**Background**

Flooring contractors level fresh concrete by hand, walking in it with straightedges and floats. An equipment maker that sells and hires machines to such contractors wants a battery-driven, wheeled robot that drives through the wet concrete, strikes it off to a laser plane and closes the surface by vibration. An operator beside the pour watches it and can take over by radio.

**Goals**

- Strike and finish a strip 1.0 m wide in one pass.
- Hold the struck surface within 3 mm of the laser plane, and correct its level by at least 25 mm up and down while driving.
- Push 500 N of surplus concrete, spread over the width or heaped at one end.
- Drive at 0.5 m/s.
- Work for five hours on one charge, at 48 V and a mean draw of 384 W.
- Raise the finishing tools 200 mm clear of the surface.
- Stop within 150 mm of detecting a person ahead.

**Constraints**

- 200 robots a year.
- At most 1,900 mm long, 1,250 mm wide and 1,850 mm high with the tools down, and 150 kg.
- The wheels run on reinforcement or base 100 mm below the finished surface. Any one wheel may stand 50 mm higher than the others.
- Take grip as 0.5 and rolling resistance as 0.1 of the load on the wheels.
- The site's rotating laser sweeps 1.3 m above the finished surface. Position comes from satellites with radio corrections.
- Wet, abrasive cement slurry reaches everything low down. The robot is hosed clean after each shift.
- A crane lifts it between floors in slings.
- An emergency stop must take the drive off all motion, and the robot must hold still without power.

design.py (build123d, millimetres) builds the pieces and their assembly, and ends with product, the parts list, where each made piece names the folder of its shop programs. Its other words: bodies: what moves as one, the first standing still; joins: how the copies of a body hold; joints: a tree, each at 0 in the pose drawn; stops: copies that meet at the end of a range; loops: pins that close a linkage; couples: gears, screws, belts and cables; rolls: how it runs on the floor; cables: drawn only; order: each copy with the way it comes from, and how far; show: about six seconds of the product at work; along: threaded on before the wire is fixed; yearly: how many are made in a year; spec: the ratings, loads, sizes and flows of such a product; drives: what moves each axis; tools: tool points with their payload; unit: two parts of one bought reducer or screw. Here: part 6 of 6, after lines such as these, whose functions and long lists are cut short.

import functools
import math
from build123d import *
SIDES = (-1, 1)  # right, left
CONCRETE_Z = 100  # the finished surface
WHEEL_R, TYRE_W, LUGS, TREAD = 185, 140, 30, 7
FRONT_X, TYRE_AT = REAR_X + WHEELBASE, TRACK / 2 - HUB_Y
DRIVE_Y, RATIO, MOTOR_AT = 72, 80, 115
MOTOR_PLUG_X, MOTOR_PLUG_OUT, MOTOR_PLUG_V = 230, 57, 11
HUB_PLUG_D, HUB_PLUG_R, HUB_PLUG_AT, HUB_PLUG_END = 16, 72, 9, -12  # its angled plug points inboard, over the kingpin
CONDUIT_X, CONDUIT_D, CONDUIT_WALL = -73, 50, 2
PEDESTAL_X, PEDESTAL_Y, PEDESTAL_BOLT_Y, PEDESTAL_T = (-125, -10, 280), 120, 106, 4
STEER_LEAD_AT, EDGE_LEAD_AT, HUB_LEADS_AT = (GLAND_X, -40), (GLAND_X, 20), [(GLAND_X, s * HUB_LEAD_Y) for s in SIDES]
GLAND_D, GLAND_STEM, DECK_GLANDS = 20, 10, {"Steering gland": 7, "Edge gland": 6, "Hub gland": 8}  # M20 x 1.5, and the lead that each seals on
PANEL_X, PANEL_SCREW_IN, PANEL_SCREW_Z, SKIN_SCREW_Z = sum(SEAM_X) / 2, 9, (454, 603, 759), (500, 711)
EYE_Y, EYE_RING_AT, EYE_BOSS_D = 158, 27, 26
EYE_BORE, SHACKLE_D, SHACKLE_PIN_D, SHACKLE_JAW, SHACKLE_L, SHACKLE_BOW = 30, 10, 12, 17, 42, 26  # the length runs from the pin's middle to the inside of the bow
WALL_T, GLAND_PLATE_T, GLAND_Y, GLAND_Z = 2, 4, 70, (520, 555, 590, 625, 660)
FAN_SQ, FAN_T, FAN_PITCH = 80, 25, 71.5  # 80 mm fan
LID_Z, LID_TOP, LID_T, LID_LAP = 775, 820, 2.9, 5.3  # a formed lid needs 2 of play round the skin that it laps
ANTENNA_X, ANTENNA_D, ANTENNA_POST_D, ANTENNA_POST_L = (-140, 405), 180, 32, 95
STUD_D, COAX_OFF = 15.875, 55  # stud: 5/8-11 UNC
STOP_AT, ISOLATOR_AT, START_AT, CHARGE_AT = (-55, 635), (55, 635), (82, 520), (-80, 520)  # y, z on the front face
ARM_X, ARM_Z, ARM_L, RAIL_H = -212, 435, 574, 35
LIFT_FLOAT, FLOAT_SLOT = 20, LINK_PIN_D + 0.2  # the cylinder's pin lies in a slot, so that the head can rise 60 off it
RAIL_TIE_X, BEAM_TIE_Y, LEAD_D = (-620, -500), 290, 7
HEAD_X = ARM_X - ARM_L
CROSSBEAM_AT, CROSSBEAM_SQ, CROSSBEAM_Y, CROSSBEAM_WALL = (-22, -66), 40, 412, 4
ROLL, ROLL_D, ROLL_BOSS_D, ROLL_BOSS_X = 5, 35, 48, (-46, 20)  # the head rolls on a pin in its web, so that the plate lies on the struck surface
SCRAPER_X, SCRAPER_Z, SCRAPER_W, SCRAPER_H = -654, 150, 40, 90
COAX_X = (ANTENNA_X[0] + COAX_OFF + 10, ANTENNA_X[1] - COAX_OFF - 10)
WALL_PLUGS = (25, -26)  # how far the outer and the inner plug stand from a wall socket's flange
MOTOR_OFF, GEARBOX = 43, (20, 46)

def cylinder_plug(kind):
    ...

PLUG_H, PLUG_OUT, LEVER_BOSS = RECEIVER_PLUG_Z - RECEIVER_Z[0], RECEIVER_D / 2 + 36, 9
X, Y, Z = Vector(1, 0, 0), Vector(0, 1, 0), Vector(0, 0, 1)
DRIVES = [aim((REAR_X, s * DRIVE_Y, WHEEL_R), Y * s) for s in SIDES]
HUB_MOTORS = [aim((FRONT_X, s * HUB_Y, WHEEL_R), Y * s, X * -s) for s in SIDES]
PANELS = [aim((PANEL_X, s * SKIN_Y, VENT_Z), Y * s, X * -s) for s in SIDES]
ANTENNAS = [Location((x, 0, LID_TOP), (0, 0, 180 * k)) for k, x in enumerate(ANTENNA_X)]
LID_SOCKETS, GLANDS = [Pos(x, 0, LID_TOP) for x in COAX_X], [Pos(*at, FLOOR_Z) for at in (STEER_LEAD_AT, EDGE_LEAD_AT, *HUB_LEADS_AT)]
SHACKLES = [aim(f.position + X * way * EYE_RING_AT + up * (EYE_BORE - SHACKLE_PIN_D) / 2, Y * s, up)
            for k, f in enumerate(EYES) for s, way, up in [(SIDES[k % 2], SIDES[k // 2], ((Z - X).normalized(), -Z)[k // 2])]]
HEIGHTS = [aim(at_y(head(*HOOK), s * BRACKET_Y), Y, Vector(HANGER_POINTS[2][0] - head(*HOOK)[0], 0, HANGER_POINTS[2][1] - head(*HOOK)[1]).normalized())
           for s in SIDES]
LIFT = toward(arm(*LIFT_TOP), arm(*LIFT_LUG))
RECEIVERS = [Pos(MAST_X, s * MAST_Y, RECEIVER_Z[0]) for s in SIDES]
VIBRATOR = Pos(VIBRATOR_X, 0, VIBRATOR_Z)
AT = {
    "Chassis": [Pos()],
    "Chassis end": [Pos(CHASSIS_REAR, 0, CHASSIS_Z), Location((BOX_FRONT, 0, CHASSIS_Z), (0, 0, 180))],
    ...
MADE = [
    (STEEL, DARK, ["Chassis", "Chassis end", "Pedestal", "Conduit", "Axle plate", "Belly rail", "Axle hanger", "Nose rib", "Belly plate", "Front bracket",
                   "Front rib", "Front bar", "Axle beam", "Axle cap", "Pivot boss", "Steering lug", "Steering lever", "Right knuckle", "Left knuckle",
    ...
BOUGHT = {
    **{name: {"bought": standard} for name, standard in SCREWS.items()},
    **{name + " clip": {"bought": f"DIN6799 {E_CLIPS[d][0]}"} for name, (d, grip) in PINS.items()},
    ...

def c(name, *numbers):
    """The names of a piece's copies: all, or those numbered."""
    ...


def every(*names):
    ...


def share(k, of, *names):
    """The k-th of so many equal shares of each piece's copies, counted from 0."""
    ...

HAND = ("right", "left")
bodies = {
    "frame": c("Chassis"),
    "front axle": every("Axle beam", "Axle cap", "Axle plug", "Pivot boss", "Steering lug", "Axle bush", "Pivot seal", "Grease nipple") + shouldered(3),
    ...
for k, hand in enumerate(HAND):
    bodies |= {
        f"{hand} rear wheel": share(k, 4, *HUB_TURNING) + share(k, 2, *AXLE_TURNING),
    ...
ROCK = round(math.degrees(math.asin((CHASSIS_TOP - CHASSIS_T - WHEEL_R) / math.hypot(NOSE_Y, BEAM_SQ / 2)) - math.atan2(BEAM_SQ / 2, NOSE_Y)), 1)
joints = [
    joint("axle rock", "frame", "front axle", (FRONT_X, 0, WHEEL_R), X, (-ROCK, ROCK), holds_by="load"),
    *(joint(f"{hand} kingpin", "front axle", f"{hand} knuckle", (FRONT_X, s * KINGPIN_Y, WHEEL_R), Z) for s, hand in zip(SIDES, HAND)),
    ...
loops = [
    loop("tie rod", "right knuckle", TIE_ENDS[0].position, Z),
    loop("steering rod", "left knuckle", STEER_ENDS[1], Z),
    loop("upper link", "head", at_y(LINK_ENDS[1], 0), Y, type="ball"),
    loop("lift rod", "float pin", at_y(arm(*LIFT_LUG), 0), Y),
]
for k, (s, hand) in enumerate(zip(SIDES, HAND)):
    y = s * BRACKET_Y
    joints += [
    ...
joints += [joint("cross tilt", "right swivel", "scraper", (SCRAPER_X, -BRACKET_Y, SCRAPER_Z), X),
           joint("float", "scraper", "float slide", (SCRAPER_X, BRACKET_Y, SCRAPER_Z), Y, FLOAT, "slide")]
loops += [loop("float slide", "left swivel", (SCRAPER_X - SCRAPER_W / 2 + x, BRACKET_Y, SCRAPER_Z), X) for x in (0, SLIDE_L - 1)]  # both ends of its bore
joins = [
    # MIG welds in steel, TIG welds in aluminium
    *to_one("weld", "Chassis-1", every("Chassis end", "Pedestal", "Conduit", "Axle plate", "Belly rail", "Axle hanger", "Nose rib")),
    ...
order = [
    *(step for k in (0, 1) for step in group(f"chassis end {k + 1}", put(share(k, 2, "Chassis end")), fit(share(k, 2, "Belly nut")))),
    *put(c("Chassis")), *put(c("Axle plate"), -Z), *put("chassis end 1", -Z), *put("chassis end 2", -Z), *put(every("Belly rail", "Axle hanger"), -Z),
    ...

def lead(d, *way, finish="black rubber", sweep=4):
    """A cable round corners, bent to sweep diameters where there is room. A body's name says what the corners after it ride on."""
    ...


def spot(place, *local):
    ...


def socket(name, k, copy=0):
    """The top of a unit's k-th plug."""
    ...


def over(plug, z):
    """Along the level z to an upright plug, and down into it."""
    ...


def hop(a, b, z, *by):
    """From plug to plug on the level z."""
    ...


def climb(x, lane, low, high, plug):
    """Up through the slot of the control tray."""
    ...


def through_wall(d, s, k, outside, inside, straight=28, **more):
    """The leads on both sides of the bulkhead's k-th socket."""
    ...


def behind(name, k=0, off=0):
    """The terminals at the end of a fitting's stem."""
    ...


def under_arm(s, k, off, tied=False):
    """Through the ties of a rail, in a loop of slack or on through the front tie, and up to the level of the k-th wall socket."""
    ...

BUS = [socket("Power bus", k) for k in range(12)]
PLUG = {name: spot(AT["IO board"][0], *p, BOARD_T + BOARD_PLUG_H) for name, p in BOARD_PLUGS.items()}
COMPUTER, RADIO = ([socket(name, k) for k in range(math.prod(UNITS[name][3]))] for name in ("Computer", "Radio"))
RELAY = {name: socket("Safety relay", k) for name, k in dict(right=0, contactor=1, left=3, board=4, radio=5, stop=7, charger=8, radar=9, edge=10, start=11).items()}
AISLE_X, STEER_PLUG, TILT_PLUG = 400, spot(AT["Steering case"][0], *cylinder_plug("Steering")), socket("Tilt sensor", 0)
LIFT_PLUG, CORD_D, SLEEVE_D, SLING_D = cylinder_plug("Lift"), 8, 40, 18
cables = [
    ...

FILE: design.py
    lead(4, *over(BUS[0], 470)[::-1], *climb(-50, -1, 470, 770, COMPUTER[0])),
    lead(5, *hop(PLUG["J2"], COMPUTER[1], 780)),
    lead(4, *hop(COMPUTER[2], RADIO[0], 775)),
    lead(4, *hop(COMPUTER[3], socket("Satellite receiver", 0), 768)),
    lead(4, *hop(PLUG["J6"], RELAY["board"], 775)),
    lead(4, *hop(RADIO[1], RELAY["radio"], 782)),
    lead(4, *over(socket("Contactor", 1), 490)[::-1], *climb(100, 1, 490, 764, RELAY["contactor"])),
    lead(5, behind("Stop button"), (AISLE_X + 8, *STOP_AT), (AISLE_X + 8, STOP_AT[0], 700), (215, 90, 700), (215, 90, 776), *over(RELAY["stop"], 776)),
    lead(4, behind("Start button"), (AISLE_X, *START_AT), (AISLE_X, START_AT[0], 680), (205, 125, 680), (205, 125, 766), *over(RELAY["start"], 766)),
    lead(6, *hop(BUS[4], socket("Vibrator drive", 0), 400)),
    lead(7, "steering case", STEER_PLUG, STEER_PLUG + Z * 58, "frame", (*STEER_LEAD_AT, 285), (*STEER_LEAD_AT, 450), (AISLE_X, -145, 450), (150, -145, 450),
         *over(BUS[3], 450)),
    *through_wall(7, -1, 2, ["lift case", spot(LIFT, *LIFT_PLUG), spot(LIFT, LIFT_PLUG[0] + 30, -MOTOR_OFF, 0), spot(LIFT, LIFT_PLUG[0] + 30, -MOTOR_OFF, -56),
                             "frame", (-250, -GLAND_Y - 14, GLAND_Z[2])], over(BUS[8], GLAND_Z[2])),
    *through_wall(5, -1, 1, ["head", TILT_PLUG, TILT_PLUG + Z * 35, (HEAD_X + 32, -45, ARM_Z + 25), (HEAD_X + 45, -60, ARM_Z - 50), *under_arm(-1, 1, -6, tied=True)],
                  climb(-20, -1, GLAND_Z[1], 758, PLUG["J5"])),
    *(cable for d, y, k, off in ((7, 8, 1, -1), (5, -8, 2, -7))
      for cable in through_wall(d, 1, k, ["head", spot(VIBRATOR, 46, y, 6), spot(VIBRATOR, 110, y, 6), (HEAD_X + 30, 40 + y, 300), *under_arm(1, k, off)],
                                over(socket("Vibrator drive", k), GLAND_Z[k]))),
]
for k, (s, hand) in enumerate(zip(SIDES, HAND)):
    height, beam, hang = HEIGHTS[k], ARM_Z + CROSSBEAM_AT[1] + (CROSSBEAM_SQ + LEAD_D) / 2, (-597, -506)[k]
    along, fan, saddle = cylinder_plug("Height")[0], spot(PANELS[k], 0, FAN_SQ / 2, -FAN_T / 2), spot(AT["Cable saddle"][k], 0, 0, 4.5)
    whip, lamp, eye, aerial = behind("Radio whip", k), behind("Lamp", k), spot(RECEIVERS[k], PLUG_OUT, 0, PLUG_H), spot(ANTENNAS[k], COAX_OFF - 13, 0,
            ANTENNA_POST_L - 12)
    hub_plug = spot(HUB_MOTORS[k], 0, HUB_PLUG_R, HUB_PLUG_END)
    cord, tail = through_wall(CORD_D, s, 3, ["scraper", eye, eye + X * (30 + 30 * k), (hang, s * 525, 1010), "arm", (hang + 15, s * 440, 480),
                                             (saddle.X, s * 255, saddle.Z), (saddle.X, s * 42, saddle.Z), "frame", (-335, s * 60, 580)],
                              climb(-5 + 22 * k, s, GLAND_Z[3], 750, PLUG[f"J{3 + k}"]), straight=150, sweep=24)
    cables += [
        cord,
        tail,
        {"d": SLEEVE_D, "finish": "#dfe2e6 plastic", "through": cord["through"][4:9]},  # the cord is coiled inside this slurry sleeve; both are smooth here
        lead(8, *hop(BUS[(2, 10)[k]], socket("Servo drive", 0, k), 410)),
        *(lead(d, spot(DRIVES[k], MOTOR_PLUG_X, s * -v * MOTOR_PLUG_V, -MOTOR_PLUG_OUT),
               *((CONDUIT_X + 4 * v, s * 4.5, z) for z in (WHEEL_R + v * MOTOR_PLUG_V, top)), *over(socket("Servo drive", n, k), top), sweep=3.4)
          for d, v, n, top in ((8, 1, 1, 438), (6, -1, 2, 462))),
        lead(4, *over(socket("Servo drive", 3, k), 505)[::-1], *climb(112 + 40 * k, 0, 505, 760, RELAY[hand])),
        # A hub motor's lead crosses over the kingpin, and lies in a free bow under the deck, so that the wheel can steer and rock
        lead(DECK_GLANDS["Hub gland"], f"{hand} knuckle", hub_plug, "front axle", (FRONT_X, s * (PEDESTAL_Y + 25), hub_plug.Z), "frame", (*HUB_LEADS_AT[k], 240),
             (*HUB_LEADS_AT[k], 420), (350, s * 160, 420), (200, s * 160, 420), *over(socket("Servo drive", 4, k), 420)),
        *through_wall(LEAD_D, s, 0, [f"{hand} height case", spot(height, along, -MOTOR_OFF, 0), spot(height, along + 28, -MOTOR_OFF, 0),
                                     spot(height, along + 28, -MOTOR_OFF + 15, -50 * s), spot(height, 5, -10, -45 * s), "head",
                                     *(((HEAD_X - 70, s * 340, 595), (HEAD_X - 55, s * 340, 480)), ((HEAD_X + 5, s * 340, 595),))[k],
                                     (HEAD_X + CROSSBEAM_AT[0], s * 345, beam), (HEAD_X + CROSSBEAM_AT[0], s * 235, beam), (HEAD_X + 30, s * 205, beam),
                                     (HEAD_X + 85, s * 165, 365), *under_arm(s, 0, 6)], over(BUS[(7, 9)[k]], GLAND_Z[0]), sweep=8),
        *through_wall(4, s, 4, [whip, whip + X * 18], climb(132 + 14 * k, s, GLAND_Z[4], 750, RADIO[2 + k])),
        lead(3, lamp, *((lamp.X - back, lamp.Y, z) for back, z in ((0, 784), (45, 784), (45, 660), (95, 660), (95, 784))), *over(PLUG[f"J{7 + k}"], 784)),
        lead(3, fan, *((fan.X - back, fan.Y, z) for back, z in ((0, 615), (80, 615), (80, 490), (120, 490), (120, 670))),
             *climb(62 + 12 * k, 1, 670, 738, PLUG[f"J{9 + k}"])),
        lead(5, aerial, aerial - Z * 15, spot(LID_SOCKETS[k], 0, 0, WALL_PLUGS[0] + 15), spot(LID_SOCKETS[k], 0, 0, WALL_PLUGS[0])),
        lead(5, spot(LID_SOCKETS[k], 0, 0, WALL_PLUGS[1]), (COAX_X[k], 0, 772), (COAX_X[k], 110, 798), (COAX_X[k] - 90 * s, 110, 798),
             *over(socket("Satellite receiver", 1 + k), 798), sweep=3.4),
    ]
# The lifting slings are stowed round the antenna posts; one stays hooked in the rear shackles. Their flat webbing is round here
SLING_END, SLING_Z, SLING_Y = spot(SHACKLES[1], SHACKLE_L, 0, 0), LID_TOP + SLING_D / 2, 3.3 * SLING_D
HOOKED = [(SLING_END.X + 30, EYE_Y - 25, SLING_Z + 16), (-60, SLING_Y, SLING_Z), (PANEL_X, 45, SLING_Z), (ANTENNA_X[1] + 45, SLING_Y, SLING_Z + 14)]
STOWED = [(ANTENNA_X[1], 30, SLING_Z + 44), (270, 50, SLING_Z + 40), (PANEL_X, 45, SLING_Z + SLING_D), (0, 50, SLING_Z + SLING_D),
          (ANTENNA_X[0] - 70, SLING_Y + 4, SLING_Z + 68)]
both_sides = lambda half: [*((x, -y, z) for x, y, z in half), *half[::-1]]
cables += [lead(SLING_D, *way, finish="#efe6da cloth") for way in
           (["shackle 1", spot(SHACKLES[0], SHACKLE_L, 0, 0), "frame", *both_sides(HOOKED), "shackle 2", SLING_END], both_sides(STOWED))]

product = {
    "name": "Concrete floor levelling robot",
    "yearly": 200,  # an estimate
    "pieces": {**{name: {"folder": name.lower().replace(" ", "_"), "material": material, "finish": finish} for material, finish, names in MADE
                  for name in names}, **BOUGHT},
    "bodies": bodies,
    "joins": joins,
    "joints": joints,
    "loops": loops,
    "stops": [*({"joint": "axle rock", "at": s * ROCK, "between": ["Axle beam-1", "Chassis-1"]} for s in SIDES),
              *({"joint": "head roll", "at": s * ROLL, "between": ["Crossbeam-1", lug]} for s, lug in zip(SIDES, c("Head lug"))),
              *({"joint": "lift float.slide", "at": end, "between": ["Float pin-1", "Lift lug-1"]} for end in (0, LIFT_FLOAT))],
    "couples": [{"follows": f"{hand} rotor", "drive": f"{hand} rear wheel", "ratio": s * RATIO, "between": share(k, 2, "Reducer input", "Reducer output"),
                 "unit": True} for k, (s, hand) in enumerate(zip(SIDES, HAND))],
    "rolls": {"along": [1, 0, 0], "wheels": [[f"{hand} {end} wheel", f"Tyre-{2 * n + k + 1}"] for n, end in enumerate(("rear", "front")) for k,
                                             hand in enumerate(HAND)]},
    "drives": [
        *({"joint": f"{hand} rear wheel", "by": share(k, 2, "Travel motor", "Travel rotor"), "rated": 85, "peak": 200, "speed": 155, "brake": True} for k,
          hand in enumerate(HAND)),
        # A motor of 0.95 N m at 2,000 rpm on two planetary stages, 64:1
        *({"joint": f"{hand} front wheel", "by": share(k, 2, "Hub motor", "Hub motor output"), "rated": 50, "peak": 100, "speed": 155, "brake": True}
          for k, hand in enumerate(HAND)),
        {"joint": "steering", "by": every("Steering case", "Steering rod"), "rated": 1500, "peak": 2200, "speed": 32, "brake": True},
        {"joint": "lift", "by": every("Lift case", "Lift rod"), "rated": 3000, "peak": 4000, "speed": 25, "brake": True},
        *({"joint": f"{hand} height", "by": share(k, 2, "Height case", "Height rod"), "rated": 800, "peak": 1200, "speed": 40, "brake": True} for k,
          hand in enumerate(HAND)),
        {"joint": "vibrator", "by": every("Vibrator body", "Vibrator rotor"), "rated": 0.3, "peak": 0.8, "speed": 18000},
    ],
    "tools": [{"on": "Blade-1", "at": [SCRAPER_X + SCRAPER_W / 2 + 9, 0, CONCRETE_Z], "payload_kg": 0}],
    "cables": cables,
    "order": order,
    "show": [
        {"move": {"lift": -70, "lift float.slide": 0}, "seconds": 1.2},
        {"move": {"steering": 30}, "seconds": 0.6},
        {"move": {"steering": -30}, "seconds": 0.8},
        {"move": {"steering": 0, "lift": 0, "lift float.slide": 0}, "seconds": 1.2},
        {"move": {"lift": 0, "lift float.slide": 12}, "seconds": 0.4},
        {"move": {"lift": 0, "lift float.slide": 0}, "seconds": 0.4},
        {"move": {"right height": -45, "left height": 0, "head roll": 3}, "seconds": 0.7},
        {"move": {"right height": 0, "left height": -45, "head roll": -3}, "seconds": 0.7},
        {"move": {"right height": 0, "left height": 0, "head roll": 0}, "seconds": 0.6},
        {"move": {"roll": 700, "vibrator": 7200}, "seconds": 2.2, "steady": True},
    ],
    "spec": {"size": [1730, 1200, 1570], "grams": 150000, "volts": 48, "watts": 384, "run_hours": 5,
             "loads": [{"on": "Blade-1", "newtons": 500, "way": [-1, 0, 0]},  # an estimate for the surplus concrete before the blade
                       {"on": "Scraper wing-1", "newtons": 500, "way": [-1, 0, 0]}]},  # the same concrete heaped at one end: a case of its own
}
